**Hand-over after the visit to the packaging-machine builder**

They need a three-pole rotary load break switch as the main switch on small machines, mounted in the cabinet door. Fitters padlock it off before reaching in. We expect 100,000 a year.

**Electrical:** 690 V, 25 A, 50 Hz, 6 kV impulse, to IEC 60947-3; 6 kA short circuit behind their 35 A fuse. It switches motors under load a few times a day. Operators turn slowly and sometimes stop half-way; that must not burn the contacts.

**Handle:** OFF at nine o'clock, ON at twelve. At most 1 N m to turn, but it must stand 4 N m from an angry hand. Up to three padlocks, shackles 5 to 8 mm, in OFF only. If a contact has welded, no padlock may go in.

**Door:** sheet 1 to 4 mm thick, standard 22.3 mm hole with its 3.2 mm notch, 24.1 mm over the notch. Doors are hosed down: IP66 in front, IP20 at the terminals. There is no earth wire in the door.

**Room, centred on the hole:** 72 mm square and 40 mm deep in front. Behind, 56 mm wide, 65 mm high and 75 mm deep from the door's front face. At most 200 g, since it hangs on thin sheet.

**Wiring:** copper, 1 to 6 mm², screws tightened to 1.2 N m from behind; a wire must stand an 80 N pull. Fitters want to take the wired part off the door without tools and without undoing wires.

**Later:** they may want a fourth pole or signal contact on the side. Leave a way to fit and drive one; it is not part of this job.

**Cost:** works cost under €7.

**Who makes it:** we are an ordinary switchgear firm with a toolroom, press shop, moulding hall, contact welding and assembly lines. Regular suppliers cover die casting, turned parts, extrusions, springs, rubber, sintering, fasteners, heat treatment, plating, printing and circuit boards.

**Design reasoning**

**What the brief comes down to**

Four cases size the switch:
- 25 A and its arc at 690 V, with a hand that may stop anywhere.
- 4 N m on the handle, against the end stops, a padlock or a welded contact.
- 80 N on a wire, about 50 mm behind the door face.
- Water on the front.

At 690 V I also need 10 mm of creepage between poles.

**1. Plastic from hand to contact**

With no earth in the door, a metal front would need insulating from everything live. It is also heavy: a 64 x 64 x 2 mm face is 8.2 cm³, about 55 g in zinc against 11 g in glass-filled nylon. That difference would take a 180 g switch past 200 g. Plate, handle, stem, shaft and contact carrier are therefore all plastic.

**2. Poles side by side, not stacked**

Each pole needs a cell 8.3 mm wide for its terminal. Two walls of about 1 mm and a 3.3 mm duct separate it from the next, so the pitch is 13.5 mm. Coupling and mechanism take the first 37.5 mm behind the door face. Three poles with their outer walls and the add-on's channels take 42 mm. Stacked along the axis they would end at 37.5 + 42 = 79.5 mm, over the 75 mm limit. Side by side, the block ends at 67.3 mm.

**3. Two short gaps instead of one long one**

Each pole has a copper bridge that lands on two fixed contacts, with 3.2 mm at each break and 6.4 mm in series. A single break of 6.4 mm needs a flexible lead. Over the same 16° of cam, on a mean radius of 10.75 mm, it also steepens the ramp from 47° to 65°.

The strip is 1.5 x 5 mm, so 25 A gives 3.3 A/mm², and about 4.2 A/mm² beside the bridge's spring peg. The cost aim decides the contact metal: silver-nickel goes only into twelve 4 mm tips, and the rest is bare copper.

Each contact spring (0.5 mm wire, about 2 N/mm) is compressed 2.9 mm at first touch and 3.9 mm in ON, giving about 6 and 8 N a bridge.

**4. The hand winds, the springs switch**

A cam fixed to the handle would part the contacts at the speed of the hand and hold an arc if the hand stopped. Instead, a two-pointed star on the cam shaft pushes two sliders apart.

- Their springs (1.2 mm wire, about 8.6 N/mm) go from 23 to 62 N over a 4.5 mm lift. Together they store about 0.39 J in 57°, a mean of 0.39 N m.
- The shaft has 24° of free travel on the stem, and the face cam has 24° on the shaft.
- Closing: at the crest the shaft is at 57° and the cam at 33°. The throw carries the cam to 57°. The contacts touch at 47° and are fully pressed at 54°, so the hand has no say.
- Opening: the carrier starts 3° past the crest and the tips part 10° past it.

The face cam's grooves drive the carrier 4.2 mm both ways through rigid parts. A welded bridge that keeps its shape stops the cam near 47°, and so the handle at 47 - 24 - 1.2 (groove play) = 22° short of OFF, where the padlock openings do not line up.

Cam and sliders are acetal, which runs well on glass-filled nylon. The shaft is flame-retardant polyarylamide with 50% glass: 4 N m against a weld puts up to about 72 MPa of shear in its star, and moist PA6-GF30 bears only about 60. The carrier is flame-retardant PBT, which takes up little moisture and keeps its running play.

**5. Stops and padlocks in front of the door**

Two ribs under the handle meet two stops on the bushing at 16.3 mm radius. At 4 N m each takes 123 N on 1.2 x 3.5 mm, or 29 MPa. The stops work with the block off.

From the bushing the load goes into the door through its key. In 1 mm sheet the key bears on about 1.6 mm², which is 335 N or 210 MPa if the nut's grip gives no help, and a plastic nut's grip relaxes. Nylon does not bear that, so the bushing is polyarylamide with 50% glass, which breaks at about 280 MPa and takes up little water.

In OFF three openings in the handle line up with three in the plate's collar, leaving at least 8.2 x 9 mm. The collar openings run through to the plate's back and drain. A clear polycarbonate ring with a sight pane sits inside the collar.

**6. Water**

A 2 mm foam gasket is squeezed by a third round a hard land, so the nut clamps plastic and not foam. Two 1.5 mm O-rings, squeezed by 18 to 20%, seal the stem and the bushing's flange.

**7. A block that clicks off**

The block slides onto a 20 mm spigot behind the nut. Keys of 4 and 6 mm let it on one way only. A sprung latch drops 1.1 mm into a groove, and pressing its tab 1.6 mm frees it. Screws would need a tool behind the door.

**8. Terminals that do not lean on plastic**

The screw stands on the contact's tongue and lifts a steel cage, which presses the wire against the tongue's other side. At 1.2 N m an M4 screw gives about 1.2 / (0.2 x 0.004) = 1500 N. That force closes within copper and steel.

**9. Snaps where the cost aim allows**

Eight moulded hooks hold housing, body and base together, and prongs on the base block the housing's hooks. In the block's casing only the coupling cover is screwed, at three points.

**10. Room for an add-on**

Side channels, spring fingers and two windows that reach the carrier's ends leave a place for another pole.

**Making it at 100,000 a year**

- Injection moulding: all plastic pieces. Walls are mostly 1 to 2 mm, with draft. The bushing's thread is formed by two jaws, the nut's on an unscrewing core.
- Press shop: bridges and fixed contacts blanked, the contacts then bent; cages folded from 1.2 mm strip, tapped through both lapped ends, then case-hardened and zinc plated by suppliers.
- Suppliers: sintered tips, coiled springs, headed terminal screws, die-cut gasket.
- Bought standard: two O-rings, the handle screw, three cover screws.

**Assembly**

1. Weld tips to contacts and bridges. Slide cages onto the contacts and run in the screws.
2. Load bridges and springs into the carrier.
3. Lay latch and spring in the cover and screw the housing on. Fit the greased shaft, sliders with springs, and face cam.
4. Put terminals and shroud into the body from the front and snap the mechanism over them.
5. From behind, drop in the carrier and snap on the base.
6. Build the front: plate, flange seal, bushing, ring, stem with its O-ring, handle, screw, cap, gasket, nut.
7. Press the latch and push the block on in OFF.

**Check against the brief**

- 690 V, 25 A, 6 kV and motor switching: to be tested. Creepage between poles is estimated at 10.5 mm.
- 6 kA: not met. I expect the bridges to lift at about 3 kA peak, roughly what the fuse lets through, so there is no reserve. The contact springs must be stiffer; the lifting current grows only with the root of their force, so the throw and the 1 N m at the handle have to be worked out again with them.
- Slow or stopped hand: to be tested. If the hand stops at the crest on opening, each break stands at about 2.6 mm, not 3.2. With grease, the star may also rest within about 1.5° of dead centre.
- No earth wire: met; no metal leads from the contacts to the hand.
- OFF at nine, ON at twelve: met, 90° between stops.
- 1 N m to turn: to be tested; estimate 0.7 N m with the softer contact springs, more with stiffer ones.
- 4 N m on the stops: met at the stops, with 29 MPa where moist PA6-GF30 bears about 60 even in shear; to be tested at the door, in 1 mm sheet and with the nut slack. The bushing's key then sees 210 MPa of the 280 or so that it bears.
- 4 N m against a padlock: not shown. One shackle puts about 143 N on the edge of the handle's opening, 28 mm from the axis, where the wall is only about 1 mm thick, and about 129 N on the collar's, 31 mm out and about 1.5 mm thick; both walls have to be worked out for it.
- 4 N m against a weld: not met. The shaft should hold, with 72 MPa in its star against about 100 that polyarylamide bears in shear. The bridge does not. Through the cam's ramp the carrier pulls on it with at least 250 N. Held at both tips it sees 125 N x 5.1 mm = 640 N mm, or 340 MPa, and half-hard copper yields at about 250; with one tip welded it is worse. A thicker or harder bridge has to be worked out together with the stiffer contact springs, which share its room in the carrier. The acetal cam and the carrier's lugs pass on the same load and must be checked for it, and the test must show that no shackle enters while 4 N m is held.
- Padlocks: 5 to 8 mm shackles fit the openings; three together to be tried. OFF only: met; in ON the nearest openings are still 15° apart, about 8 mm, so no shackle enters.
- No padlock on a weld: not met with this bridge, which may bend. If a stronger one and the parts that drive it hold, the handle stops 22° short of OFF. With all play taken up I estimate 15°, against about 8° at which a 5 mm shackle enters. Those 7° are only 1.4 mm of carrier travel, which a bending bridge can give away.
- Door 1 to 4 mm and its hole: met. On 4 mm sheet the nut ends 12 mm behind the door's front face; the thread runs to 12.4 mm and the block begins at 12.5 mm. The bushing is 22 mm in the 22.3 mm hole, its key 3 mm in the 3.2 mm notch.
- IP66: to be tested. IP20: to be tested; the finger stops an estimated 0.7 mm short of metal.
- Front room: met, 36 mm deep against 40; the handle's tail sweeps about 33 mm from the axis against 36.
- Rear room: met. The tab reaches 25.2 mm from the axis against 28; height is 57.6 mm against 65, depth 67.3 mm against 75.
- Mass: met, 180 g against 200.
- Wires, 1.2 N m, 80 N: the cage opens 5.3 x 4.2 mm for 6 mm² and shuts to 0.2 mm; torque and pull to be tested.
- Tool-free removal: met; the tab's 1.6 mm of travel clears the 1.1 mm catch, and the wires stay in the block.
- Add-on: place provided; the pole and its coupling are still to be designed.
- €7: not costed; material, making and assembly have to be added up before release. Snaps, small silver tips and moulded threads serve it; the polyarylamide in shaft and bushing, about 16 g, costs more than nylon.

The model below still has the softer contact springs and the bridge that may bend. Both hold up its release, the bridge above all, since a fitter's life hangs on it.

design.py (build123d, millimetres) builds the pieces and their assembly, and ends with product, the parts list, where each made piece names the folder of its shop programs. Its other words: bodies: what moves as one, the first standing still; joins: how the copies of a body hold; joints: a tree, each at 0 in the pose drawn; stops: copies that meet at the end of a range; couples: gears, screws, belts and cables; followers: pushed along until they touch; springs: their two ends; order: each copy with the way it comes from, and how far; show: about six seconds of the product at work; stands: false if it is held, hung or bolted down; mounted: what a wall, door or bench holds; pushed: stays until it is moved on; yearly: how many are made in a year; spec: the ratings, loads, sizes and flows of such a product; aside: pushed off its place meanwhile; tools: tool points with their payload. Part 1 of 2:

FILE: design.py
"""Three-pole rotary load break switch, 25 A, 690 V, padlockable, for a 22 mm panel hole. Drawn in OFF."""
from math import cos, radians, sin, sqrt, tan

from build123d import *


DRAFT, ROUND_DRAFT = 0.5, 0.75
LEAN = tan(radians(DRAFT))
PLAY = 0.2  # a side, between mouldings that run on each other
FIT = 0.1  # a side, between mouldings that nest
WALL = 1.5
RIB = 1.2
CUT, KEEP = Mode.SUBTRACT, Mode.INTERSECT

# Front unit: z runs from the panel toward the hand, y is up.
PLATE, PLATE_T, FRONT_WALL = 64, 8.5, 2
COLLAR_R, COLLAR_BORE_R, COLLAR_TOP = 31.9, 30.45, 23.2
LOCK_ANGLES, SIGHT_ANGLE, SPARE_ANGLE = (45, 150, 290), 180, 253
WINDOW_W, WINDOW_TOP, FLUTE_R = 8.5, 19.5, 31.3  # for padlock shackles of 5 to 8
RING_R, RING_T, PANE_PROUD = 30.15, 1.2, 0.9
DISH_R, DISH_BORE_R, RIM_R, RIM_Z, RIM_TOP = 28.5, 27, 30, 22, 23.8
RIM_EDGE, RIM_BEVEL, CORNER_R, EDGE_R, ARCH_R = 0.3, 0.4, 1.2, 0.8, 3
FLOOR_Z, FLOOR_RISE, FLOOR_T, NOTCH_W, NOTCH_R = 10.5, 4.5, 1.6, 10.5, 27.5
BLADE_TOP = 36
BLADE_CROWN = (-16.8, 5.5, 32.3, 2.5)  # x of the point, half width at the axis, x and half width of the tail
BLADE_ROOT = (-23, 9.5, 32.6, 5.8)
HOLLOW_CROWN, HOLLOW_ROOT = (-13, 3.7, 30.3, 0.9), (-19.5, 7.4, 30.8, 4)
CAP_D = 7.2
CAP_T, LEG_W, LEG_T, LEG_Y, LEG_L, LEG_BARB = 1.2, 2, 0.85, 2.85, 5.5, 0.6
HUB_W, HUB_Z, STEM_TOP, SCREW_SEAT = 11.2, 12, 25, 26.7
STOP_R, STOP_SPAN, STOP_Z, STOP_H = 16.3, 30, 7, 3.5  # the handle's end stops on the bushing
STEM_D, NECK_D, NECK_FLATS, SHOULDER_Z, STEM_END, END_PLAY = 14.3, 10, 7.4, 4.7, -23.5, 0.3
HANDLE_SCREW_D, HANDLE_SCREW_L, PILOT_D, STEM_CORE_D = 2.9, 9.5, 2.4, 3.2
THREAD_D, THREAD_PITCH, THREAD_END = 22, 1, -12.4  # IEC 60947-5-1 22 mm device
PANEL_KEY_W, PANEL_KEY_R, PANEL_KEY_END = 3, 12.8, -1.8  # for the 3.2 x 24.1 notch of that hole
FLANGE_D, FLANGE_Z, FLANGE_T = 35, 3.7, 2.2
SPIGOT_D, SPIGOT_END, GROOVE_D, LEAD_IN = 20, -23.8, 17.6, 0.7
TOP_KEY_W, BOTTOM_KEY_W, SPIGOT_KEY_H = 4, 6, 2.8  # unequal, so that the block goes on one way only
CORD, GLAND, GLAND_W, FLANGE_SEAL_D = 1.5, 1.2, 2.1, 29  # O-rings squeezed by a fifth at most
SEAL_LEAD, SEAL_FLARE, NECK_RAMP = 1.1, 0.4, 2.4  # ISO 3601-2 lead-in of the gland, and ramps behind the stem's flats
SEAL_Z = SHOULDER_Z + END_PLAY + SEAL_LEAD
GASKET_D, GASKET_BORE, GASKET_T, GASKET_SEAT, LAND_D = 39, 27.2, 2, 1.35, 28  # foam squeezed by a third round a hard land
NUT_D, NUT_FLATS, NUT_T, NUT_RELIEF, THICKEST_PANEL = 31, 27, 8, THREAD_PITCH - PANEL_KEY_END, 4

# Mechanism and block: z runs rearward from the joint between them, y is down.
BLOCK_Y, BLOCK_W, BLOCK_H = 37.5, 42, 55
HOUSING_H, HOUSING_Z = 30.4, -13.5
COVER_H, COVER_Z, RAIL_W, DRUM_R, DRUM_Z = 28, -15.2, 2.5, 19.5, -25
COVER_SCREWS, SOCKET_R = ((-16.8, 11), (16.8, 11), (16.8, -11)), COVER_H / 2 - RIB - PLAY
DIMPLE_AT, DIMPLE_D = (-16.9, -12), 2.2
BOSS_D, BOSS_END, COVER_SCREW_D, COVER_SCREW_L, COVER_PILOT_D = 4.8, -8.5, 2.2, 6.5, 1.7
LATCH_ANGLE, LATCH_R, LATCH_W, LATCH_Z, LATCH_T, LATCH_STEP = 195, 25.2, 10, -23, 5.5, 0.25
LATCH_TRAVEL, LATCH_RING_R, LIP_T, LIP_REACH, TAIL_W = 1.6, 11.9, LATCH_T / 2, 1.3, 7
LATCH_STOP, LATCH_SEAT, LATCH_SHOULDER_W, LATCH_GUIDE_L, LATCH_REST_R = 16.6, 11.4, 13, 3.3, 18.3
THROW, LOST = 90, 24  # degrees; the cam shaft has this much free travel on the stem, and the face cam on the shaft
SWING = THROW + LOST  # of the cam shaft, which goes over centre half way
KEY_D, KEY_ROOT_D, KEY_END, DOG_SPAN, DOG_PLAY, CORE_D = 10, 7.4, -28, 70, 0.5, 3.2
LOBE_PITCH_R, LOBE_WAIST, LOBE_R, STAR_END, BUFFER_W, BUFFER_Y = 7.2, 2.6, 1, 4.3, 6.4, 5.8  # two-pointed detent star and its stops
NOSE_R, NOSE_W, FLANK_R = 1, 11, 12
NOSE_H = FLANK_R + NOSE_R - sqrt((FLANK_R + NOSE_R) ** 2 - NOSE_W**2 / 4)
SLIDER_W, SLIDER_H, SLIDER_SEAT, SLIDER_END = 14.2, 11.7, 6.3, 14.7
SLIDER_FACE = LOBE_PITCH_R * cos(radians(SWING / 2)) + LOBE_R
SLIDER_Z = (HOUSING_Z + WALL) / 2
DETENT_LIFT = LOBE_PITCH_R + LOBE_R + NOSE_H - SLIDER_FACE
GAP, OVERTRAVEL = 3.2, 1
STROKE = GAP + OVERTRAVEL
CAM_R, CAM_HUB_R, CAM_END, THRUST_D, WELL_END = 12, 9.5, 5.8, 6, 6.1
RAMP_START, RAMP, PRESS_RAMP, LUG_SPAN, BACKLASH = 31, 16, 7, 24, 1.2  # degrees of the face cam; gap and overtravel take one ramp each
LUG_Z, LUG_T = PLAY + STROKE, 2.2
TWIST = RAMP / GAP  # degrees a millimetre
LUG_TOE = (LUG_SPAN + LUG_T * TWIST) / 2
HOOK_W, HOOK_T, HOOK_L, HOOK_PLAY, HOOK_HEAD, BARB = 2.8, 2, 12, 0.1, 2.3, 0.7
MORTISE_X, MORTISE_Y, MORTISE_W, MORTISE_H, TENON_W, TENON_L = 13.8, 11, 4.8, 7, 2.2, 2.5

PITCH = 13.5
KNEE_Y, SLOPE_Z = 20, 4.6
SHROUD_EDGE = ((17.6, 21.3), (19.5, 22.2), (19.5, BLOCK_H / 2))
SHROUD_T, FUNNEL_Y, FUNNEL_HEEL, FUNNEL_END = 7, 23.7, 12, 15.3
MOUTH_W, MOUTH_Z, THROAT_W = 10, 6, 5
GROOVE_W, GROOVE_Y, GROOVE_H = 5, 21, 9.5
SLOTS, SLOT_Y, SLOT_H = ((-14.2, 8), (0, 6.6), (14.2, 8)), 24.9, 2.4
CREST_W, CREST_H, CREST_END = 1.8, 1.3, 18
FINGER_Y, FINGER_T, FINGER_ROOT, FINGER_END, FINGER_DROP = 18.7, 1.1, 2.2, 10.5, 1.3
CHANNEL_X, CHANNEL_END, CHANNEL_STEP, CHANNEL_RAMP = 18.6, 20.3, 10.5, 12.8
CHANNEL_Y, CHANNEL_MOUTH_Y = (14.4, 18.5), (12.9, 20)
SIDE_WINDOW_W, SIDE_WINDOW_END = 3.8, 17.6
STEP_Z, EAVE_Y, EAVE_END, RECESS_Y, RECESS_Z = 21.5, 22.3, 26.2, 11.5, 16.2
BASE_END, TAB_H, CHEEK_Y, TOWER_W, TOWER_END = 29, 11, 18.5, 7, 29.8
BODY_END, POCKET_END, CHIMNEY_D, CHIMNEY_END, CHIMNEY_LIP, LAP_T = 24, 22.9, 8.2, 28.1, 27.2, 0.9
DRIVER_D = 5.2  # for size 1 cross-tip and ISO 2380 0.8 x 4 drivers
HOOK_WINDOW, VENT_W, VENT_H = 2.2, 4, 1
TIE_X, TIE_H = 19.5, 9.2
CELL_W, LANE_W, CHAMBER_Y, DUCT_W, DUCT_Y = 8.3, 6.2, 12, 3.3, 25.9  # pole cells and the ducts between them
HOUSING_HOOK_Y, BASE_HOOK_Y, BAR_W, BAR_T = 14.3, 8.2, 2.1, 2.5  # the hooks catch on cross bars in the ducts
STRIP_T, STRIP_W, STRIP_R, STRIP_CORNER, STRIP_Z, STRIP_END, RISER_Y, BRIDGE_L = 1.5, 5, 1.2, 1, 8.8, 5, 13.8, 23.2
TONGUE_END, TONGUE_LIP, TONGUE_ANGLE = 22.8, 2.4, 35
BED_W, BED_DIP, LEDGE_W, LEDGE_END = 7.6, 1, 0.8, 11.4  # the fixed contacts lie between beds of the shroud and ledges of the body
TIP_D, TIP_H, TIP_CROWN, TIP_Y = 4, 1, 0.2, 8.6
PEG_D, PEG_H = 2, 0.8  # centres a spring
CAGE_T, CAGE_R, CAGE_H, LEAF_GAP, TERMINAL_Y = 1.2, 0.6, 6, 0.2, 19.5
WIRE_W, WIRE_ROOM = 5.3, 4.2  # IEC 60947-1 box terminal for 1 to 6 mm2 (gauge A5)
CAGE_DROP, CAGE_LIFT = 1.4, 2.6  # the cage's travel to fully open and to shut
SCREW_D, SCREW_PITCH, SCREW_L, POINT_D, POINT_L, HEAD_D, HEAD_H, HEAD_EDGE = 4, 0.7, 7.7, 3, 1.7, 6, 2.4, 0.3
DRIVE_W, DRIVE_DEPTH, CROSS_D, CROSS_CORE, CROSS_DEPTH = 0.8, 1, 3.8, 1.8, 1.7
CARRIER_W, CARRIER_T, LEG_SPAN, BEAM_T, ROOF_T, FIN_W, FIN_Y, POST_W = 36, 7, 7.8, 4.5, 2, 2.6, 5.2, 3
CARRIER_Z, WING_Z, WING_T, WING_STEP = 13.1, 6, 1.6, 0.4  # the carrier's ends, in the side windows
CAGE_NEAR, CAGE_FAR = TERMINAL_Y - CAGE_H / 2, TERMINAL_Y + CAGE_H / 2
CAGE_ROOF = CAGE_T + WIRE_ROOM + STRIP_T + 3 * FIT
CAGE_L = CAGE_ROOF + 2 * CAGE_T + LEAF_GAP
SILL_Z = STRIP_Z + CAGE_T + FIT
TONGUE_RISE = CAGE_T + WIRE_ROOM
SCREW_Z = STRIP_Z + TONGUE_RISE + STRIP_T + SCREW_L
BRIDGE_Z = STRIP_Z + STRIP_T + 2 * TIP_H + GAP
BASE_FLOOR = BASE_END - WALL
CARRIER_END, WAY_W, WAY_H, POST_X = BASE_FLOOR - PLAY, CARRIER_W + 3 * PLAY, CARRIER_T + 2.5 * PLAY, CAM_R + 3 * FIT
LEDGE_Z, WALL_END = STRIP_Z + STRIP_T + FIT / 2, CARRIER_END - BEAM_T - STROKE - PLAY

# Springs: wire, outside diameter, active coils, free length, fitted length
CONTACT_SPRING = (0.5, 3.6, 9, 11.2, CARRIER_END - ROOF_T - BRIDGE_Z - STRIP_T)
DETENT_SPRING = (1.2, 9.6, 4, 15.8, BLOCK_W / 2 - WALL - FIT - SLIDER_SEAT)  # ends ground
LATCH_SPRING = (0.4, 3.6, 4, 7, LATCH_STOP - LATCH_SEAT)


def level(z):
    return Plane.XY.offset(z)


def drafted(amount, mode=Mode.ADD, angle=DRAFT):
    """Extrudes the last sketch along z, its walls leaning in by the mould's draft."""
    for solid in extrude(amount=amount, dir=(0, 0, 1), mode=Mode.PRIVATE).solids():
        root, *walls, _ = solid.faces().sort_by(Axis.Z, reverse=amount < 0)
        add(solid.draft(walls, Plane(root.center(), z_dir=(0, 0, amount)), angle), mode=mode)


def radial(angle):
    """Sketch plane that faces outward at this angle; its y is the switch's axis."""
    return Plane.YZ.rotated((0, 0, angle))


def halves(points):
    """An outline from its right half."""
    return [*points, *((-u, v) for u, v in reversed(points))]


def quarters(points):
    """An outline from its first quarter."""
    return halves([*((u, -v) for u, v in reversed(points)), *points])


def sector(radius, start, end, bore=0):
    with BuildSketch() as sketch:
        with BuildLine():
            arc = CenterArc((0, 0), radius, start, end - start)
            Polyline(arc @ 1, (0, 0), arc @ 0)
        make_face()
        if bore:
            Circle(bore, mode=CUT)
    return sketch.sketch


def lanes(count, width, near, far):
    """Rectangles from y = near to far in both halves of the block: 3 for the poles, 2 for the ducts between them."""
    with BuildSketch() as sketch, GridLocations(PITCH, near + far, count, 2):
        Rectangle(width, far - near)
    return sketch.sketch


def ramp(z, rise, start, span, twist):
    """A length of helical thread on the face cam's rim; it turns by twist for each millimetre that it rises."""
    foot = level(z) * sector(CAM_R + 2, start, start + span, CAM_HUB_R - 1).face()
    return Solid.extrude_linear_with_rotation(foot, (0, 0, z), (0, 0, rise), rise * twist)


def pointer(point, half, tail, tail_half):
    """Outline of the handle's blade."""
    with BuildSketch() as sketch:
        with BuildLine():
            flank = Line((tail, tail_half), (0, half))
            TangentArc(flank @ 1, (point, 0.3), tangent=flank % 1)
            mirror(about=Plane.XZ)
            Line((point, 0.3), (point, -0.3))
            Line((tail, tail_half), (tail, -tail_half))
        make_face()
        fillet(sketch.vertices().group_by(Axis.X)[-1], 0.6)
    return sketch.sketch


def two_flats(d, flats, play=0):
    with BuildSketch() as sketch:
        Circle(d / 2 + play)
        Rectangle(flats + 2 * play, 2 * d, mode=KEEP)
    return sketch.sketch


def dogs(lost=0, slack=0, play=0):
    """Section of the coupling between stem and cam shaft."""
    with BuildSketch() as sketch:
        Circle(KEY_ROOT_D / 2 + play)
        with PolarLocations(0, 2, 90):
            add(sector(KEY_D / 2 + play, -DOG_SPAN / 2 - lost - slack, DOG_SPAN / 2 + slack))
    return sketch.sketch


def star(turn, play=0):
    """Outline of the detent star, turned so far from OFF."""
    with BuildSketch() as sketch:
        Polygon((LOBE_PITCH_R, 0), (0, LOBE_WAIST), (-LOBE_PITCH_R, 0), (0, -LOBE_WAIST), rotation=turn - SWING / 2, align=None)
        offset(amount=LOBE_R + play)
    return sketch.sketch


def hook():
    """A snap arm that stands on z = 0, its barb toward +y."""
    catch = HOOK_L + HOOK_PLAY
    neck, end = catch * LEAN, catch + HOOK_HEAD
    with BuildPart() as arm:
        with BuildSketch():
            Rectangle(HOOK_W, 2 * HOOK_T)
        drafted(end)
        with BuildSketch(Plane.YZ):
            Polygon((-HOOK_W, 0), (0, 0), (neck, catch), (neck + BARB, catch), (neck + BARB, catch + 0.6), (-0.3, end), (-HOOK_W, end), align=None)
        extrude(amount=HOOK_W, both=True, mode=KEEP)
    return arm.part


def lock_windows():
    """The padlock windows of the collar; they run through to the plate's back, and so drain."""
    with BuildPart() as windows:
        with BuildSketch():
            for angle in LOCK_ANGLES:
                Rectangle(PLATE, WINDOW_W + PLAY, rotation=angle, align=(Align.MIN, Align.CENTER))
            Circle(FLUTE_R + 0.3, mode=KEEP)
            Circle(RING_R - 1, mode=CUT)
        drafted(WINDOW_TOP)
    return windows.part


def make_plate():
    with BuildPart() as flute:
        with BuildSketch(level(COLLAR_TOP)):
            Rectangle(PLATE, WINDOW_W, align=(Align.MIN, Align.CENTER))
            Circle(FLUTE_R, mode=CUT)
        drafted(PLATE_T - COLLAR_TOP)
    with BuildPart() as plate:
        with BuildSketch():
            RectangleRounded(PLATE, PLATE, CORNER_R)
        drafted(PLATE_T)
        fillet(plate.edges().group_by(Axis.Z)[-1], EDGE_R)
        with BuildSketch(level(PLATE_T - 1)):
            Circle(COLLAR_R)
        drafted(COLLAR_TOP - PLATE_T + 1, angle=ROUND_DRAFT)
        fillet(plate.edges().group_by(Axis.Z)[-1], RIM_EDGE)
        with BuildSketch(level(COLLAR_TOP)):
            Circle(COLLAR_BORE_R)
        drafted(PLATE_T - COLLAR_TOP, CUT, ROUND_DRAFT)
        # Three padlock windows and the sight window, each behind a shallow flute
        add(lock_windows(), mode=CUT)
        with BuildSketch(radial(SIGHT_ANGLE).offset(PLATE / 2)), Locations((0, PLATE_T)):
            Rectangle(WINDOW_W, WINDOW_TOP - PLATE_T, align=(Align.CENTER, Align.MIN))
        extrude(amount=-3, mode=CUT)
        for angle in (*LOCK_ANGLES, SIGHT_ANGLE):
            add(flute.part, rotation=(0, 0, angle), mode=CUT)
        # Ribbed back, the land that the nut clamps, gasket seat and the well for the bushing
        with BuildSketch():
            RectangleRounded(PLATE - 2 * FRONT_WALL, PLATE - 2 * FRONT_WALL, 1)
            Circle(LAND_D / 2, mode=CUT)
        extrude(amount=GASKET_SEAT, mode=CUT)
        with BuildSketch(level(GASKET_SEAT)):
            RectangleRounded(PLATE - 2 * FRONT_WALL, PLATE - 2 * FRONT_WALL, 1)
            Circle(GASKET_D / 2 + PLAY, mode=CUT)
            with PolarLocations(0, 4, 0, 180):
                Rectangle(2 * PLATE, RIB, mode=CUT)
        drafted(PLATE_T - FRONT_WALL - GASKET_SEAT, CUT)
        with BuildSketch(level(PLATE_T)):
            Circle(FLANGE_D / 2 + PLAY)
        drafted(FLANGE_Z - PLATE_T, CUT)
        with BuildSketch(level(FLANGE_Z)):
            Circle(FLANGE_SEAL_D / 2 + GLAND_W - FIT)
            Circle(FLANGE_SEAL_D / 2 - FIT, mode=CUT)
        extrude(amount=-GLAND, mode=CUT)
        with BuildSketch():
            Circle(THREAD_D / 2 + PLAY)
            Rectangle(PANEL_KEY_W + 3 * FIT, PANEL_KEY_R + PLAY, align=(Align.CENTER, Align.MIN))
        extrude(amount=FLANGE_Z, mode=CUT)
    return plate.part


def make_window_ring():
    top = RIM_Z - PLAY
    with BuildPart() as ring:
        with BuildSketch(level(PLATE_T)):
            Circle(RING_R)
        drafted(top - PLATE_T, angle=ROUND_DRAFT)
        # The pane snaps into the sight window and keys the ring
        with BuildSketch(level(PLATE_T)):
            Rectangle(PLATE, WINDOW_W - 2 * FIT, rotation=SIGHT_ANGLE, align=(Align.MIN, Align.CENTER))
            Circle(RING_R + PANE_PROUD, mode=KEEP)
        drafted(WINDOW_TOP - FIT - PLATE_T)
        with BuildSketch(level(top)):
            Circle(RING_R - RING_T)
        drafted(PLATE_T - top, CUT, ROUND_DRAFT)
        with BuildSketch(level(top)):
            for angle in LOCK_ANGLES:
                with PolarLocations(RING_R, 1, angle):
                    Rectangle(6, WINDOW_W + 2 * PLAY)
        drafted(FLOOR_Z - top, CUT)
    return ring.part


def dome(z):
    """All that lies behind the dish's floor, whose edge is at z."""
    with BuildPart() as room:
        with BuildSketch(Plane.XZ):
            with BuildLine():
                TangentArc((0, z + FLOOR_RISE), (DISH_BORE_R, z), tangent=(1, 0))
                Polyline((DISH_BORE_R, z), (PLATE, z), (PLATE, 0), (0, 0), (0, z + FLOOR_RISE))
            make_face()
        revolve()
    return room.part


def cap_windows():
    """The ways from the stem's socket to the ledges on which the cap catches."""
    with BuildPart() as windows:
        with BuildSketch(level(STEM_TOP)), GridLocations(0, 2 * (LEG_Y + LEG_BARB), 1, 2):
            Rectangle(LEG_W + 1, 1.6)
        drafted(BLADE_TOP - LEG_L + FIT - STEM_TOP)
    return windows.part


def make_handle():
    back = FLOOR_Z - FLOOR_T
    with BuildPart() as blade:
        for z, outline in ((back, BLADE_ROOT), (BLADE_TOP, BLADE_CROWN)):
            with BuildSketch(level(z)):
                add(pointer(*outline))
        loft()
        fillet(blade.edges().group_by(Axis.Z)[-1], 0.25)
        # The tail clears the collar
        with BuildSketch():
            Circle(PLATE)
            Circle(NOTCH_R + PLAY, mode=CUT)
        extrude(amount=RIM_TOP - RIM_EDGE, mode=CUT)
    with BuildPart() as dish:
        with BuildSketch(level(RIM_TOP)):
            Circle(DISH_BORE_R)
        drafted(FLOOR_Z - RIM_TOP, angle=2)
        with BuildSketch(level(RIM_TOP)):
            Circle(DISH_BORE_R + RIM_BEVEL)
        extrude(amount=-1, taper=45)
        with BuildSketch(level(RIM_TOP)):
            for angle in (*LOCK_ANGLES, SPARE_ANGLE):
                with PolarLocations(DISH_BORE_R, 1, angle):
                    Rectangle(4, NOTCH_W)
            Circle(NOTCH_R, mode=KEEP)
        drafted(FLOOR_Z - RIM_TOP)
        add(dome(FLOOR_Z), mode=CUT)
    with BuildPart() as handle:
        with BuildSketch(level(RIM_Z)):
            Circle(RIM_R)
        extrude(amount=RIM_TOP - RIM_Z)
        fillet(handle.edges().group_by(Axis.Z)[-1], RIM_EDGE - 0.05)
        with BuildSketch(level(RIM_Z)):
            Circle(DISH_R)
        drafted(back - RIM_Z, angle=1)
        add(dish.part, mode=CUT)
        add(blade.part)
        add(dome(back), mode=CUT)
        # Arched shackle openings
        for angle in LOCK_ANGLES:
            with BuildSketch(radial(angle).offset(RIM_R)) as arch:
                Trapezoid(WINDOW_W + 1, WINDOW_TOP, 90 - 2 * DRAFT, align=(Align.CENTER, Align.MIN))
                fillet(arch.vertices().group_by(Axis.Y)[-1], ARCH_R)
            extrude(amount=DISH_BORE_R - 1.2 - RIM_R, mode=CUT)
        # The blade is hollow on both sides of the hub, and a rib ties its tail
        with BuildPart(mode=CUT):
            for z, outline in ((back, HOLLOW_ROOT), (BLADE_TOP - FRONT_WALL, HOLLOW_CROWN)):
                with BuildSketch(level(z)):
                    add(pointer(*outline))
            loft()
            with BuildSketch(level(BLADE_TOP)):
                Rectangle(HUB_W, PLATE)
                with Locations((NOTCH_R, 0)):
                    Rectangle(WALL, PLATE)
            drafted(-BLADE_TOP, CUT)
        with BuildSketch(level(back + FLOOR_RISE)):
            add(two_flats(NECK_D, NECK_FLATS, WALL))
        drafted(HUB_Z - back - FLOOR_RISE)
        # Two ribs meet the bushing's stops in OFF and ON
        with BuildSketch(level(STOP_Z)), PolarLocations(0, 2):
            add(sector(STOP_R + RIB / 2, THROW, THROW + STOP_SPAN, STOP_R - RIB / 2))
        drafted(HUB_Z + 0.5 - STOP_Z, angle=-DRAFT)
        with BuildSketch(level(HUB_Z)):
            add(two_flats(NECK_D, NECK_FLATS, FIT / 2))
        drafted(STEM_TOP - HUB_Z, CUT, ROUND_DRAFT)
        with BuildSketch(level(BLADE_TOP)):
            Circle(CAP_D / 2 - 0.4)
        drafted(SCREW_SEAT - BLADE_TOP, CUT, 1)
        with Locations(level(BLADE_TOP)):
            CounterBoreHole(HANDLE_SCREW_D / 2 + PLAY, CAP_D / 2, CAP_T)
        add(cap_windows(), mode=CUT)
    return handle.part


def make_cap():
    """Its face lies at z = 0."""
    with BuildPart() as cap:
        with BuildSketch():
            Circle(CAP_D / 2 - FIT)
        extrude(amount=-CAP_T)
        chamfer(cap.edges().sort_by(Axis.Z)[-1], 0.2)
        # Two legs snap into the handle
        with BuildSketch(Plane.YZ), Locations((LEG_Y, -LEG_L)):
            Polygon((-LEG_T, LEG_L - CAP_T), (-LEG_T, -1.2), (-PLAY, -1.2), (LEG_BARB, -0.3), (LEG_BARB, 0), (0, 0), (0, LEG_L - CAP_T), align=None)
        extrude(amount=LEG_W / 2, both=True)
        mirror(about=Plane.XZ)
    return cap.part


def make_stem():
    flats, pilot_floor = HUB_Z - PLAY, SCREW_SEAT - HANDLE_SCREW_L - 1
    with BuildPart() as stem:
        with BuildSketch(level(STEM_END)):
            Circle(STEM_D / 2)
        drafted(SHOULDER_Z - STEM_END)
        # The O-ring rides up two ramps onto the neck, and a collar pushes it into its gland
        with BuildSketch(level(SHOULDER_Z)):
            Circle(NECK_D / 2 + GLAND - FIT)
        extrude(amount=SEAL_Z - SHOULDER_Z)
        with BuildSketch(level(SHOULDER_Z)):
            Circle(NECK_D / 2 + FIT)
        drafted(flats - SHOULDER_Z, angle=0.6)
        with BuildSketch(Plane.XZ):
            Polygon((NECK_FLATS / 2, flats), (NECK_D / 2 + FIT, flats - NECK_RAMP), (NECK_D / 2 + FIT, flats), align=None)
            mirror(about=Plane.YZ)
        extrude(amount=NECK_D, both=True, mode=CUT)
        with BuildSketch(level(flats)):
            add(two_flats(NECK_D, NECK_FLATS))
        drafted(STEM_TOP - flats, angle=ROUND_DRAFT)
        chamfer(stem.edges().group_by(Axis.Z)[-1], 0.4)
        with BuildSketch(level(STEM_TOP)):
            Circle(PILOT_D / 2)
        drafted(pilot_floor - STEM_TOP, CUT, ROUND_DRAFT)
        # Socket in which the cam shaft can run ahead; a web under the screw keeps water out
        with BuildSketch(level(STEM_END)):
            add(dogs(LOST, DOG_PLAY, FIT))
        drafted(SHOULDER_Z - FRONT_WALL - STEM_END, CUT)
        with BuildSketch():
            Circle(STEM_CORE_D / 2)
        drafted(pilot_floor - FRONT_WALL, CUT)
    return stem.part


def make_bushing():
    groove = -BLOCK_Y - LATCH_Z
    step, nose, mouth = SHOULDER_Z + END_PLAY, HUB_Z - FIT, STEM_D / 2 + PLAY
    shank, spigot, bore = THREAD_D / 2, SPIGOT_D / 2, mouth - (step - SPIGOT_END) * LEAN
    journal, gland = NECK_D / 2 + 1.5 * FIT, NECK_D / 2 + FIT + GLAND
    with BuildPart() as bushing:
        with BuildSketch(Plane.XZ):
            Polygon((mouth, SPIGOT_END), (spigot - 0.8, SPIGOT_END), (spigot, SPIGOT_END + 1.4),
                    (spigot, groove - LIP_T - PLAY), (GROOVE_D / 2, groove - LIP_T - PLAY), (GROOVE_D / 2, groove + PLAY), (spigot, groove + PLAY),
                    (spigot, THREAD_END), (shank, THREAD_END), (shank, PANEL_KEY_END), (shank + 0.06, FLANGE_Z), (FLANGE_D / 2, FLANGE_Z), (FLANGE_D / 2, FLANGE_Z + FLANGE_T),
                    (bore + 2, FLANGE_Z + FLANGE_T), (bore + 1, nose), (journal, nose), (journal, SEAL_Z + GLAND_W),
                    (gland, SEAL_Z + GLAND_W), (gland, SEAL_Z), (gland + SEAL_FLARE, step), (bore, step), align=None)
        revolve()
        with BuildSketch(level(FLANGE_Z)):
            with Locations((0, PANEL_KEY_R)):
                Rectangle(PANEL_KEY_W, 3, align=(Align.CENTER, Align.MAX))
        drafted(PANEL_KEY_END - FLANGE_Z)
        # Stops for the handle, and flared notches for the housing's keys
        with BuildSketch(level(FLANGE_Z + FLANGE_T)), PolarLocations(0, 2):
            add(sector(STOP_R + 1, THROW + STOP_SPAN, 180, STOP_R - 1))
        drafted(STOP_Z + STOP_H - FLANGE_Z - FLANGE_T)
        for angle, key in ((90, TOP_KEY_W), (270, BOTTOM_KEY_W)):
            half = key / 2 + FIT
            with BuildSketch(radial(angle)), Locations((0, SPIGOT_END)):
                Polygon(*halves([(half + LEAD_IN, 0), (half, LEAD_IN), (half, SPIGOT_KEY_H + PLAY)]), align=None)
            extrude(amount=THREAD_D, mode=CUT)
    return bushing.part


def make_ring_nut():
    with BuildPart() as nut:
        with BuildSketch():
            Circle(NUT_D / 2)
        drafted(NUT_RELIEF + RIB, angle=ROUND_DRAFT)
        with BuildSketch():
            RegularPolygon(NUT_FLATS / 2, 8, major_radius=False)
        drafted(NUT_T)
        # The relief passes over the bushing's key on thin panels
        with Locations(Rot(X=180)):
            CounterBoreHole(THREAD_D / 2, PANEL_KEY_R + 2 * PLAY, NUT_RELIEF)
    return nut.part


def make_gasket():
    """Stretches onto the plate's land."""
    with BuildPart() as gasket:
        with BuildSketch():
            Circle(GASKET_D / 2)
            Circle(GASKET_BORE / 2, mode=CUT)
        extrude(amount=GASKET_T)
    return gasket.part


def latch_room():
    """The hollow of the cover, with the latch's guides and stops."""
    with BuildPart() as room:
        with BuildSketch(level(HOUSING_Z)):
            Circle(DRUM_R - WALL)
            Rectangle(BLOCK_W, COVER_H - 2 * RIB, mode=KEEP)
            with Locations(Rot(Z=LATCH_ANGLE)):
                Rectangle(2 * LATCH_STOP + FIT, BLOCK_W, mode=KEEP)
                Rectangle(LATCH_R, LATCH_W + 2.5 * PLAY, align=(Align.MIN, Align.CENTER))
                with Locations((-LATCH_STOP, 0)), GridLocations(0, TAIL_W + RIB + 2.5 * PLAY, 1, 2):
                    Rectangle(2 * LATCH_GUIDE_L, RIB, mode=CUT)
        drafted(LATCH_Z - FIT - HOUSING_Z)
    return room.part


def make_cover():
    with BuildPart() as cover:
        with BuildSketch(level(HOUSING_Z)):
            with GridLocations(BLOCK_W - RAIL_W - 2 * PLAY, 0, 2, 1):
                RectangleRounded(RAIL_W, HOUSING_H - 2 * PLAY, 0.9)
            Rectangle(BLOCK_W - RAIL_W, COVER_H)
        drafted(COVER_Z - HOUSING_Z, angle=1)
        fillet(cover.edges().group_by(Axis.Z)[0], 0.5)
        with BuildSketch(level(HOUSING_Z)):
            Circle(DRUM_R)
            Rectangle(BLOCK_W, COVER_H, mode=KEEP)
        drafted(DRUM_Z - HOUSING_Z, angle=1)
        add(latch_room(), mode=CUT)
        # The bore's inner edge is chamfered to ride over the bushing's groove
        with Locations(level(LATCH_Z - FIT)):
            CounterSinkHole(SPIGOT_D / 2 + FIT, SPIGOT_D / 2 + LEAD_IN, -DRUM_Z, 80)
        with Locations((*DIMPLE_AT, COVER_Z)):
            Cylinder(DIMPLE_D / 2, 1.6, mode=CUT)
        with BuildSketch(level(HOUSING_Z)):
            with Locations(*COVER_SCREWS):
                Circle(BOSS_D / 2)
        drafted(BOSS_END - HOUSING_Z, angle=1)
        with BuildSketch(level(BOSS_END)):
            with Locations(*COVER_SCREWS):
                Circle(COVER_PILOT_D / 2)
        extrude(amount=COVER_Z + 0.8 - BOSS_END, mode=CUT)
    return cover.part


def make_latch():
    """Lies along x, the tab toward +x; z = 0 is its middle."""
    face, bore = -LATCH_T / 2, SPIGOT_D + 2 * PLAY
    with BuildPart() as latch:
        # Frame round the bushing, with stop shoulders and a tail for the spring
        with BuildSketch():
            with Locations((LATCH_TRAVEL / 2, 0)):
                SlotCenterToCenter(LATCH_TRAVEL, 2 * LATCH_RING_R)
            Rectangle(LATCH_STOP, LATCH_SHOULDER_W, align=(Align.MIN, Align.CENTER))
            Rectangle(LATCH_STOP - LATCH_TRAVEL, TAIL_W, align=(Align.MAX, Align.CENTER))
        drafted(LATCH_T / 2)
        mirror(about=Plane.XY)
        # The tab's front half is stepped in
        for step, end in ((0, -face), (LATCH_STEP, face)):
            with BuildSketch() as outline:
                Rectangle(2 * LATCH_R, LATCH_W - 2 * step, align=(Align.MIN, Align.CENTER))
                Circle(LATCH_R - step, mode=KEEP)
                fillet(outline.vertices().filter_by_position(Axis.X, 1, LATCH_R - step - FIT), 0.8)
            drafted(end, angle=4)
            rim = latch.edges().filter_by_position(Axis.Z, end - FIT, end + FIT)
            fillet(rim.filter_by_position(Axis.X, LATCH_STOP + 1, LATCH_R), 0.4)
        with BuildSketch(level(face + LIP_T)):
            with Locations((LATCH_TRAVEL / 2, 0)):
                SlotCenterToCenter(LATCH_TRAVEL, bore)
        extrude(amount=LATCH_T, mode=CUT)
        # The lip that stands in the bushing's groove, and its lead-in
        with BuildSketch(level(face)):
            with Locations(((LIP_REACH + LATCH_TRAVEL) / 2, 0)):
                SlotCenterToCenter(LATCH_TRAVEL - LIP_REACH, bore)
        extrude(amount=LATCH_T, mode=CUT)
        with BuildSketch(level(face)):
            with Locations((LIP_REACH, 0)):
                Circle(bore / 2 + 0.9)
        extrude(amount=LIP_T, taper=30, mode=CUT)
        # The spring drops into its pocket from behind
        with BuildSketch(level(-face)):
            with Locations((-LATCH_SEAT, 0)):
                Rectangle(TAIL_W, LATCH_SPRING[1] + 2 * PLAY, align=(Align.MAX, Align.CENTER))
        drafted(-LATCH_SPRING[1] - PLAY, CUT)
        with BuildSketch(level(-face)):
            with Locations((LATCH_R - 2, 0)):
                RectangleRounded(9.5, LATCH_W - 4, 1, align=(Align.MAX, Align.CENTER))
        drafted(1.8 - LATCH_T, CUT)
    return latch.part


def make_housing():
    inner = (BLOCK_W - 2 * WALL, HOUSING_H - 2 * WALL)
    tenon_span = 2 * (MORTISE_X + FIT) - MORTISE_W + TENON_W
    channel = SLIDER_W + 2.5 * PLAY
    with BuildPart() as housing:
        with BuildSketch():
            RectangleRounded(BLOCK_W, HOUSING_H, CORNER_R)
        drafted(HOUSING_Z)
        fillet(housing.edges().group_by(Axis.Z)[0], 0.3)
        # Slider channel with the star's buffers, screw sockets and the ribs under hooks and tenons
        with BuildSketch():
            Rectangle(*inner)
            Rectangle(BLOCK_W, channel + 2 * RIB, mode=CUT)
            with Locations(*COVER_SCREWS):
                Rectangle(BOSS_D + 2 * WALL, BOSS_D + 2 * WALL, mode=CUT)
            with GridLocations(PITCH, 2 * HOUSING_HOOK_Y, 2, 2):
                Rectangle(HOOK_W, 2 * HOOK_T, mode=CUT)
            with GridLocations(tenon_span, 2 * MORTISE_Y, 2, 2):
                Rectangle(TENON_W + PLAY, MORTISE_H + RIB, mode=CUT)
            Rectangle(inner[0], channel)
            with GridLocations(0, channel, 1, 2):
                Rectangle(BUFFER_W, channel - 2 * BUFFER_Y, mode=CUT)
            add([star(0, FIT), star(SWING, FIT)])
        drafted(HOUSING_Z + WALL, CUT)
        # Tenons stand in the shroud and keep torque and wire pull off the hooks
        with BuildSketch(), GridLocations(tenon_span, 2 * MORTISE_Y, 2, 2):
            RectangleRounded(TENON_W, MORTISE_H - 2 * FIT, 0.9)
        extrude(amount=TENON_L)
        for place in COVER_SCREWS:
            with BuildSketch(), Locations(place):
                Circle(BOSS_D / 2 + PLAY)
            drafted(BOSS_END + WALL, CUT)
            with BuildSketch(level(HOUSING_Z)), Locations(place):
                Circle(BOSS_D / 2 + FIT)
            drafted(BOSS_END - HOUSING_Z, CUT)
            with Locations(place):
                Hole(COVER_SCREW_D / 2 + FIT)
        # Keyed socket for the bushing, a rest for the latch's tab and a rib over its spring
        with BuildSketch(level(HOUSING_Z)):
            Circle(SOCKET_R)
            with PolarLocations(LATCH_REST_R, 1, LATCH_ANGLE):
                Rectangle(WALL, LATCH_W)
            Rectangle(LATCH_STOP - 2 * PLAY, WALL, rotation=LATCH_ANGLE, align=(Align.MAX, Align.CENTER))
        drafted(LATCH_Z + LATCH_T + PLAY - HOUSING_Z)
        with BuildSketch(level(HOUSING_Z)):
            with PolarLocations(LATCH_REST_R, 1, LATCH_ANGLE):
                Rectangle(DRUM_R, LATCH_W + PLAY, align=(Align.MIN, Align.CENTER))
            Rectangle(BLOCK_W - 4.5 * PLAY, HOUSING_H, mode=KEEP)
        extrude(amount=COVER_Z - HOUSING_Z)
        with BuildSketch(level(LATCH_Z)):
            Circle(SPIGOT_D / 2 + PLAY)
        drafted(HOUSING_Z - LATCH_Z, CUT)
        for angle, key in ((270, TOP_KEY_W), (90, BOTTOM_KEY_W)):
            with BuildSketch(radial(angle).offset(THREAD_D / 2)), Locations((0, HOUSING_Z - SPIGOT_KEY_H)):
                Polygon(*halves([(key / 2 - 0.4, 0), (key / 2, 0.4), (key / 2, SPIGOT_KEY_H)]), align=None)
            extrude(amount=-3.5)
        Hole(KEY_D / 2 + PLAY)
        with PolarLocations(HOUSING_HOOK_Y, 2, 90), GridLocations(0, PITCH, 1, 2):
            add(hook(), rotation=(0, 0, -90))
    return housing.part


def make_cam_shaft():
    """The hand turns it to the sliders' noses; from there their springs throw it on, ahead of the hand"""
    thrust = HOUSING_Z + WALL
    with BuildPart() as shaft:
        with BuildSketch(level(thrust)):
            add(star(0))
        drafted(STAR_END - thrust)
        with BuildSketch(level(thrust)):
            Circle(KEY_D / 2)
        extrude(amount=-WALL)
        with BuildSketch(level(HOUSING_Z)):
            add(dogs())
        drafted(KEY_END - HOUSING_Z)
        chamfer(shaft.edges().group_by(Axis.Z)[0], 0.5)
        for start, end in ((STAR_END, thrust + WALL), (KEY_END, HOUSING_Z)):
            with BuildSketch(level(start)):
                Circle(CORE_D / 2)
            drafted(end - start, CUT)
    return shaft.part


def make_face_cam():
    """Its two grooves drive the carrier both ways; the star picks it up late, so that it switches only past centre"""
    closing, dwell = -LUG_TOE - RAMP_START, PLAY + LUG_T
    with BuildPart() as groove:
        add(ramp(0, WELL_END, closing - LUG_Z * TWIST, LUG_SPAN + BACKLASH, TWIST))
        # The overtravel's ramp is short, so that the ON dwell bears the contact springs until the star is past centre
        add(ramp(dwell, 2 * OVERTRAVEL, closing + LUG_T * TWIST - RAMP - PRESS_RAMP, RAMP, PRESS_RAMP / OVERTRAVEL))
        # The OFF dwell is open behind, where the carrier's lug drops in, and the ON dwell in front
        with BuildSketch(level(LUG_Z)):
            add(sector(CAM_R + 1, closing + TWIST, LOST + LUG_TOE + BACKLASH, CAM_HUB_R - 0.5))
        extrude(amount=LUG_T)
        with BuildSketch(level(dwell)):
            add(sector(CAM_R + 1, -THROW - LUG_TOE - BACKLASH, closing + 1.5 * TWIST, CAM_HUB_R - 0.5))
        extrude(amount=-LUG_Z)
    with BuildPart() as cam:
        with BuildSketch(level(FIT)):
            Circle(CAM_R)
        drafted(CAM_END - FIT)
        with PolarLocations(0, 2):
            add(groove.part, mode=CUT)
        for radius, end in ((CAM_HUB_R, CAM_END), (THRUST_D / 2, WELL_END - FIT)):
            with BuildSketch(level(FIT)):
                Circle(radius)
            extrude(amount=end - FIT)
        # The star has its free travel in the middle pocket; two more core the cam out
        with BuildSketch(level(FIT)) as pockets:
            Circle(CAM_HUB_R - RIB)
            add([star(0, FRONT_WALL), star(LOST, FRONT_WALL)], mode=CUT)
            fillet(pockets.vertices(), 0.6)
            add([star(0), star(LOST)])
            Circle(LOBE_WAIST + LOBE_R + FIT)
            with PolarLocations(0, 2, -SWING / 2):
                add(sector(LOBE_PITCH_R + LOBE_R + FIT, -2, LOST + 2))
        drafted(STAR_END, CUT)
        Hole(CORE_D / 2)
    return cam.part


def make_slider():
    """A cup for the detent spring; z runs from its open end toward the pointed nose."""
    face, half = SLIDER_END - SLIDER_FACE, NOSE_W / 2
    point = (0, face + FLANK_R - sqrt(FLANK_R**2 - half**2))
    with BuildPart() as slider:
        with BuildSketch():
            RectangleRounded(SLIDER_H, SLIDER_W, 1)
        drafted(SLIDER_END)
        with BuildSketch(Plane.YZ) as outline:
            with BuildLine():
                TangentArc((half, face), point, tangent=(-1, 0))
                Polyline((half, face), (SLIDER_W, face), (SLIDER_W, 0), (0, 0))
                mirror(about=Plane.YZ)
            make_face()
            fillet(outline.vertices().sort_by(Axis.Y)[-1], NOSE_R)
        extrude(amount=SLIDER_H, both=True, mode=KEEP)
        with BuildSketch():
            Circle(DETENT_SPRING[1] / 2 + PLAY)
        drafted(SLIDER_END - SLIDER_SEAT, CUT)
    return slider.part


def slope(y):
    """Depth of the block's sloping front at height y."""
    return SLOPE_Z * (y - KNEE_Y) / (BLOCK_H / 2 - KNEE_Y)


def block_front():
    """The room in front of the block."""
    with BuildPart() as room:
        with BuildSketch(Plane.YZ):
            Polygon(*halves([(BLOCK_H, -BLOCK_H), (BLOCK_H, slope(BLOCK_H)), (KNEE_Y, 0)]), align=None)
        extrude(amount=BLOCK_H, both=True)
    return room.part


def shroud_back(play):
    """The room behind the shroud."""
    top = BLOCK_H / 2
    with BuildPart() as room:
        with BuildSketch(Plane.YZ):
            Polygon(*halves([(FUNNEL_Y - play - 0.05, SHROUD_T), (FUNNEL_Y - play, FUNNEL_HEEL), (top - play, FUNNEL_END), (top + PLAY, BASE_END)]), align=None)
        extrude(amount=BLOCK_W, both=True)
    return room.part


def make_shroud():
    top, floor = BLOCK_H / 2, SHROUD_T - RIB
    with BuildPart() as funnel:
        for y, w, z in ((top, MOUTH_W, MOUTH_Z), (FUNNEL_Y - FIT, THROAT_W, SILL_Z)):
            with BuildSketch(Plane.XZ.offset(-y)):
                Polygon(*halves([(w / 2, z), (w / 2 + (BODY_END - z) * 2 * LEAN, BODY_END)]), align=None)
        loft()
    with BuildPart() as crest:
        with BuildSketch():
            RectangleRounded(CREST_W, BLOCK_H + 2 * CREST_H, 0.4)
        drafted(CREST_END)
        with BuildSketch(Plane.YZ) as side:
            Polygon(*halves([(KNEE_Y, 0), (top + CREST_H, slope(top + CREST_H)), (top + CREST_H, BODY_END)]), align=None)
            fillet(side.vertices().group_by(Axis.Y)[1], 2)
            Rectangle(2 * (DUCT_Y - 1), BLOCK_H, mode=CUT)
        extrude(amount=CREST_W, both=True, mode=KEEP)
    # Spring fingers that hold an add-on pole in the side channels
    with BuildPart() as fingers:
        with BuildSketch():
            with Locations((BLOCK_W / 2, 0)):
                Rectangle(BLOCK_W / 2 - CHANNEL_X - PLAY, BLOCK_H, align=(Align.MAX, Align.CENTER))
        drafted(FINGER_END)
        with BuildSketch(), Locations((CHANNEL_X, 0)):
            Rectangle(3, BLOCK_H)
        extrude(amount=FINGER_ROOT)
        with BuildSketch(Plane.YZ):
            edge = [(FINGER_Y, 0), (FINGER_Y, FINGER_ROOT), (FINGER_Y - FINGER_DROP, FINGER_END)]
            Polygon(*((y + FINGER_T, z) for y, z in edge), *reversed(edge), align=None)
        extrude(amount=BLOCK_W, mode=KEEP)
        mirror(about=Plane.YZ)
        mirror(about=Plane.XZ)
    with BuildPart() as shroud:
        with BuildSketch():
            Polygon(*quarters(SHROUD_EDGE), align=None)
        drafted(FUNNEL_END - 0.6)
        add(block_front(), mode=CUT)
        fillet(shroud.edges().filter_by(Axis.X).filter_by_position(Axis.Z, SLOPE_Z - 1, SLOPE_Z), 2)
        add(shroud_back(0), mode=CUT)
        with GridLocations(PITCH, 0, 2, 1):
            add(crest.part)
        add(fingers.part)
        with PolarLocations(0, 2), GridLocations(PITCH, 0, 3, 1):
            add(funnel.part, mode=CUT)
        with BuildSketch():
            with GridLocations(PITCH, 2 * GROOVE_Y, 2, 2):
                Rectangle(GROOVE_W, GROOVE_H)
            for x, length in SLOTS:
                with Locations((x, SLOT_Y), (x, -SLOT_Y)):
                    SlotOverall(length, SLOT_H)
        drafted(floor, CUT)
        # Well for the face cam with a pivot for cam and shaft, mortises for the housing, and coring
        with BuildSketch():
            Circle(POST_X)
            with GridLocations(2 * MORTISE_X, 2 * MORTISE_Y, 2, 2):
                RectangleRounded(MORTISE_W, MORTISE_H, 1)
            with GridLocations(0, 2 * HOUSING_HOOK_Y, 1, 2):
                SlotOverall(BED_W, WALL)
        drafted(WELL_END, CUT)
        with BuildSketch(level(WELL_END)):
            Circle(CORE_D / 2 - FIT)
        drafted(-STAR_END)
        chamfer(shroud.edges().filter_by(GeomType.CIRCLE).sort_by_distance((0, 0, 0))[0], 0.4)
        # Beds that rise into the cells, props and sills for the terminals, and barriers in the ducts
        with BuildSketch(level(SHROUD_T)):
            Rectangle(BED_W, 2 * STRIP_END)
        extrude(amount=STRIP_Z - BED_DIP - SHROUD_T)
        for outline, end in ((lanes(3, BED_W, STRIP_END, CAGE_FAR), STRIP_Z), (lanes(3, STRIP_W, CAGE_FAR + PLAY, FUNNEL_Y), SILL_Z - FIT)):
            with BuildSketch(level(SHROUD_T)):
                add(outline)
            extrude(amount=end - SHROUD_T)
        for outline, end in ((lanes(3, STRIP_W, RISER_Y + STRIP_T + FIT / 2, CAGE_NEAR - FIT), STRIP_Z + TONGUE_RISE - STRIP_R),
                             (lanes(2, FIN_W, HOUSING_HOOK_Y + 1, DUCT_Y - 3 * FIT), HOOK_L - BAR_T - PLAY),
                             (lanes(2, FIN_W, HOUSING_HOOK_Y + BAR_W + 2 * PLAY, DUCT_Y - 3 * FIT), CREST_END)):
            with BuildSketch(level(SHROUD_T)):
                add(outline)
            drafted(end - SHROUD_T)
        with BuildSketch(level(STRIP_Z)), GridLocations(PITCH, 2 * TERMINAL_Y - 0.6, 3, 2):
            RectangleRounded(3.4, CAGE_H - 0.8, 0.8)
        drafted(3 - STRIP_Z, CUT)
        # Ways for the carrier's posts and wings and for the housing's hooks
        for near, far, end in ((CAM_HUB_R - FIT, POST_X + POST_W + 3 * FIT, 0), (POST_X, BLOCK_W, WALL)):
            with BuildSketch(level(SHROUD_T)), GridLocations(near + far, 0, 2, 1):
                Rectangle(far - near, WAY_H)
            drafted(end - SHROUD_T, CUT)
        with BuildSketch(level(SHROUD_T)):
            with GridLocations(PITCH, 2 * HOUSING_HOOK_Y - HOOK_T + BARB, 2, 2):
                Rectangle(HOOK_W + 3 * FIT, HOOK_T + BARB + 2.5 * PLAY)
        drafted(-SHROUD_T, CUT)
    return shroud.part


def body_back():
    """The room behind the body: it steps down from the eaves to the recesses in the sides."""
    top = BLOCK_H / 2
    with BuildPart() as room:
        with BuildSketch(level(EAVE_END)):
            Polygon(*quarters([(BLOCK_W, EAVE_Y), (CHANNEL_X + FIT, EAVE_Y), (CHANNEL_X + FIT, top - WALL)]), align=None)
        drafted(BODY_END - EAVE_END)
        for y, end in ((EAVE_Y - FIT / 2, STEP_Z), (RECESS_Y, RECESS_Z)):
            with BuildSketch(level(BODY_END)):
                Rectangle(2 * BLOCK_W, 2 * y)
                Rectangle(2 * CHANNEL_X, BLOCK_H, mode=CUT)
                Rectangle(2 * TIE_X, TIE_H, mode=CUT)
            drafted(end - BODY_END)
    return room.part


def side_window():
    """The slots through which add-on poles reach the carrier."""
    with BuildPart() as slot:
        with BuildSketch(Plane.YZ.offset(PITCH)) as outline:
            Trapezoid(SIDE_WINDOW_W + 0.2, SIDE_WINDOW_END, 90 - DRAFT, align=(Align.CENTER, Align.MIN))
            fillet(outline.vertices().group_by(Axis.Y)[-1], SIDE_WINDOW_W / 2 - 0.2)
        extrude(amount=PITCH)
        mirror(about=Plane.YZ)
    return slot.part


def ways():
    """A way for each leg of the carrier, and the two ducts between the poles."""
    with BuildPart() as room:
        with BuildSketch(level(BODY_END)):
            Rectangle(WAY_W, WAY_H + FIT)
            with GridLocations(PITCH, 0, 2, 1):
                Rectangle(PITCH - CELL_W - FIT, BLOCK_H, mode=CUT)
                Rectangle(DUCT_W, 2 * DUCT_Y)
        drafted(HOOK_L - BODY_END)
    return room.part


def cells():
    """All the room for carrier and bridges, which go in from behind; the walls between the poles run unbroken up to the carrier's beam."""
    with BuildPart() as room:
        add(ways())
        with BuildSketch(level(BODY_END)):
            Rectangle(2 * PITCH, WAY_H + FIT)
        drafted(WALL_END - BODY_END)
        with BuildSketch(level(BODY_END)), GridLocations(PITCH, 0, 3, 1):
            Rectangle(LANE_W, 2 * (CHAMBER_Y - FIT))
        drafted(LEDGE_END - BODY_END)
    return room.part


def lap(play=0):
    """Plan of the body's two tongues, which stand in the base and close the seam along the sides."""
    inner = PITCH + LANE_W / 2
    with BuildSketch() as sketch:
        Rectangle(2 * (inner + LAP_T + play), 2 * TERMINAL_Y)
        Rectangle(2 * (TIE_X + play), TIE_H + 2 * play)
        Rectangle(2 * (inner - play), BLOCK_H, mode=CUT)
        Rectangle(WAY_W, WAY_H + FIT, mode=CUT)
    return sketch.sketch

def make_body():
    (near, far), (mouth_near, mouth_far) = CHANNEL_Y, CHANNEL_MOUTH_Y
    with BuildPart() as channels:
        with BuildSketch(), Locations((CHANNEL_X, 0)):
            Rectangle(BLOCK_W, BLOCK_H, align=(Align.MIN, Align.CENTER))
        drafted(CHANNEL_END)
        with BuildSketch(Plane.YZ):
            Polygon((mouth_near, 0), (mouth_far + 0.1, 0), (mouth_far, CHANNEL_STEP + 0.5), (far + 0.1, CHANNEL_RAMP), (far, CHANNEL_END),
                    (near + 0.1, CHANNEL_END), (near, CHANNEL_STEP), (mouth_near + 0.1, CHANNEL_STEP), align=None)
        extrude(amount=BLOCK_W, mode=KEEP)
        mirror(about=Plane.YZ)
        mirror(about=Plane.XZ)
    with BuildPart() as seat:
        with BuildSketch():
            (x0, y0), (x1, y1), _ = SHROUD_EDGE
            Polygon(*quarters([(x0 + FIT, y0 - FIT), (x1 + FIT, y1 - FIT), (x1 + FIT, BLOCK_H)]), align=None)
        drafted(FUNNEL_END - 0.5)
        add(shroud_back(FIT), mode=CUT)
        with BuildSketch(), GridLocations(0, 2 * FINGER_Y + FINGER_T, 1, 2):
            Rectangle(BLOCK_W, FINGER_T + 2 * FIT)
        extrude(amount=FINGER_ROOT + FIT)
        with BuildSketch():
            add(lanes(2, CREST_W + 2 * FIT, CAGE_FAR, BLOCK_H))
        drafted(CREST_END + FIT)
    with BuildPart() as body:
        with BuildSketch(level(EAVE_END)):
            RectangleRounded(BLOCK_W + PLAY, BLOCK_H + PLAY, CORNER_R)
        drafted(-EAVE_END)
        add(block_front(), mode=CUT)
        fillet(body.edges().filter_by_position(Axis.Z, 0.1, SLOPE_Z + 1), EDGE_R)
        add([channels.part, seat.part, body_back(), side_window()], mode=CUT)
        # Tongues and a chimney round each screw reach into the base
        with BuildSketch(level(BODY_END)):
            add(lap())
        drafted(CARRIER_END - BODY_END)
        with BuildSketch(level(BODY_END)), GridLocations(PITCH, 2 * TERMINAL_Y, 3, 2):
            Circle(CHIMNEY_D / 2)
        drafted(CHIMNEY_END - BODY_END)
        # Ways for the carrier, and bars for the hooks
        add([cells(), ways().mirror(level(HOOK_L))], mode=CUT)
        for y, thickness in ((HOUSING_HOOK_Y, -BAR_T), (BASE_HOOK_Y, BAR_T)):
            with BuildSketch(level(HOOK_L)):
                add(lanes(2, DUCT_W, y + PLAY, y + PLAY + BAR_W))
            extrude(amount=thickness)
        # Arc chambers, terminal pockets, and rooms for the shroud's beds and the fixed contacts
        slot = STRIP_W + 2.5 * PLAY
        for width, near, far, end in ((CELL_W, STRIP_END - FIT, CHAMBER_Y + FIT, POCKET_END),
                                      (CELL_W, CAGE_NEAR - 3 * FIT, CAGE_FAR + 3 * FIT, POCKET_END),
                                      (slot, RISER_Y - PLAY, DUCT_Y, POCKET_END),
                                      (slot, CAGE_FAR, BLOCK_H, FUNNEL_END - 0.5),
                                      (CELL_W, 1, CHAMBER_Y, STRIP_Z - BED_DIP + FIT),
                                      (CELL_W, TIP_Y, TERMINAL_Y, STRIP_Z + FIT),
                                      (slot, TIP_Y, TERMINAL_Y, LEDGE_Z),
                                      (slot, RISER_Y - 1, TERMINAL_Y, LEDGE_END)):
            with BuildSketch(level(SHROUD_T)):
                add(lanes(3, width, near, far))
            drafted(end - SHROUD_T, CUT)
        with BuildSketch(level(LEDGE_Z)):
            add(lanes(3, STRIP_W, STRIP_END - PLAY, STRIP_END + LEDGE_W))
        extrude(amount=LEDGE_END - LEDGE_Z)
        # A lip keeps each screw captive once it has run out of its thread
        for d, start, end in ((HEAD_D + 2 * PLAY, POCKET_END - 1, CHIMNEY_LIP), (DRIVER_D, CHIMNEY_END, POCKET_END)):
            with BuildSketch(level(start)), GridLocations(PITCH, 2 * TERMINAL_Y, 3, 2):
                Circle(d / 2)
            drafted(end - start, CUT)
    return body.part


def hook_windows():
    """The ways from the base's back to the catching faces of its hooks."""
    with BuildPart() as windows:
        with BuildSketch(level(BASE_END)), GridLocations(PITCH, 2 * BASE_HOOK_Y + HOOK_WINDOW, 2, 2):
            Rectangle(DUCT_W - FIT, HOOK_WINDOW + PLAY)
        drafted(BODY_END - HOOK_L - HOOK_PLAY - BASE_END)
    return windows.part
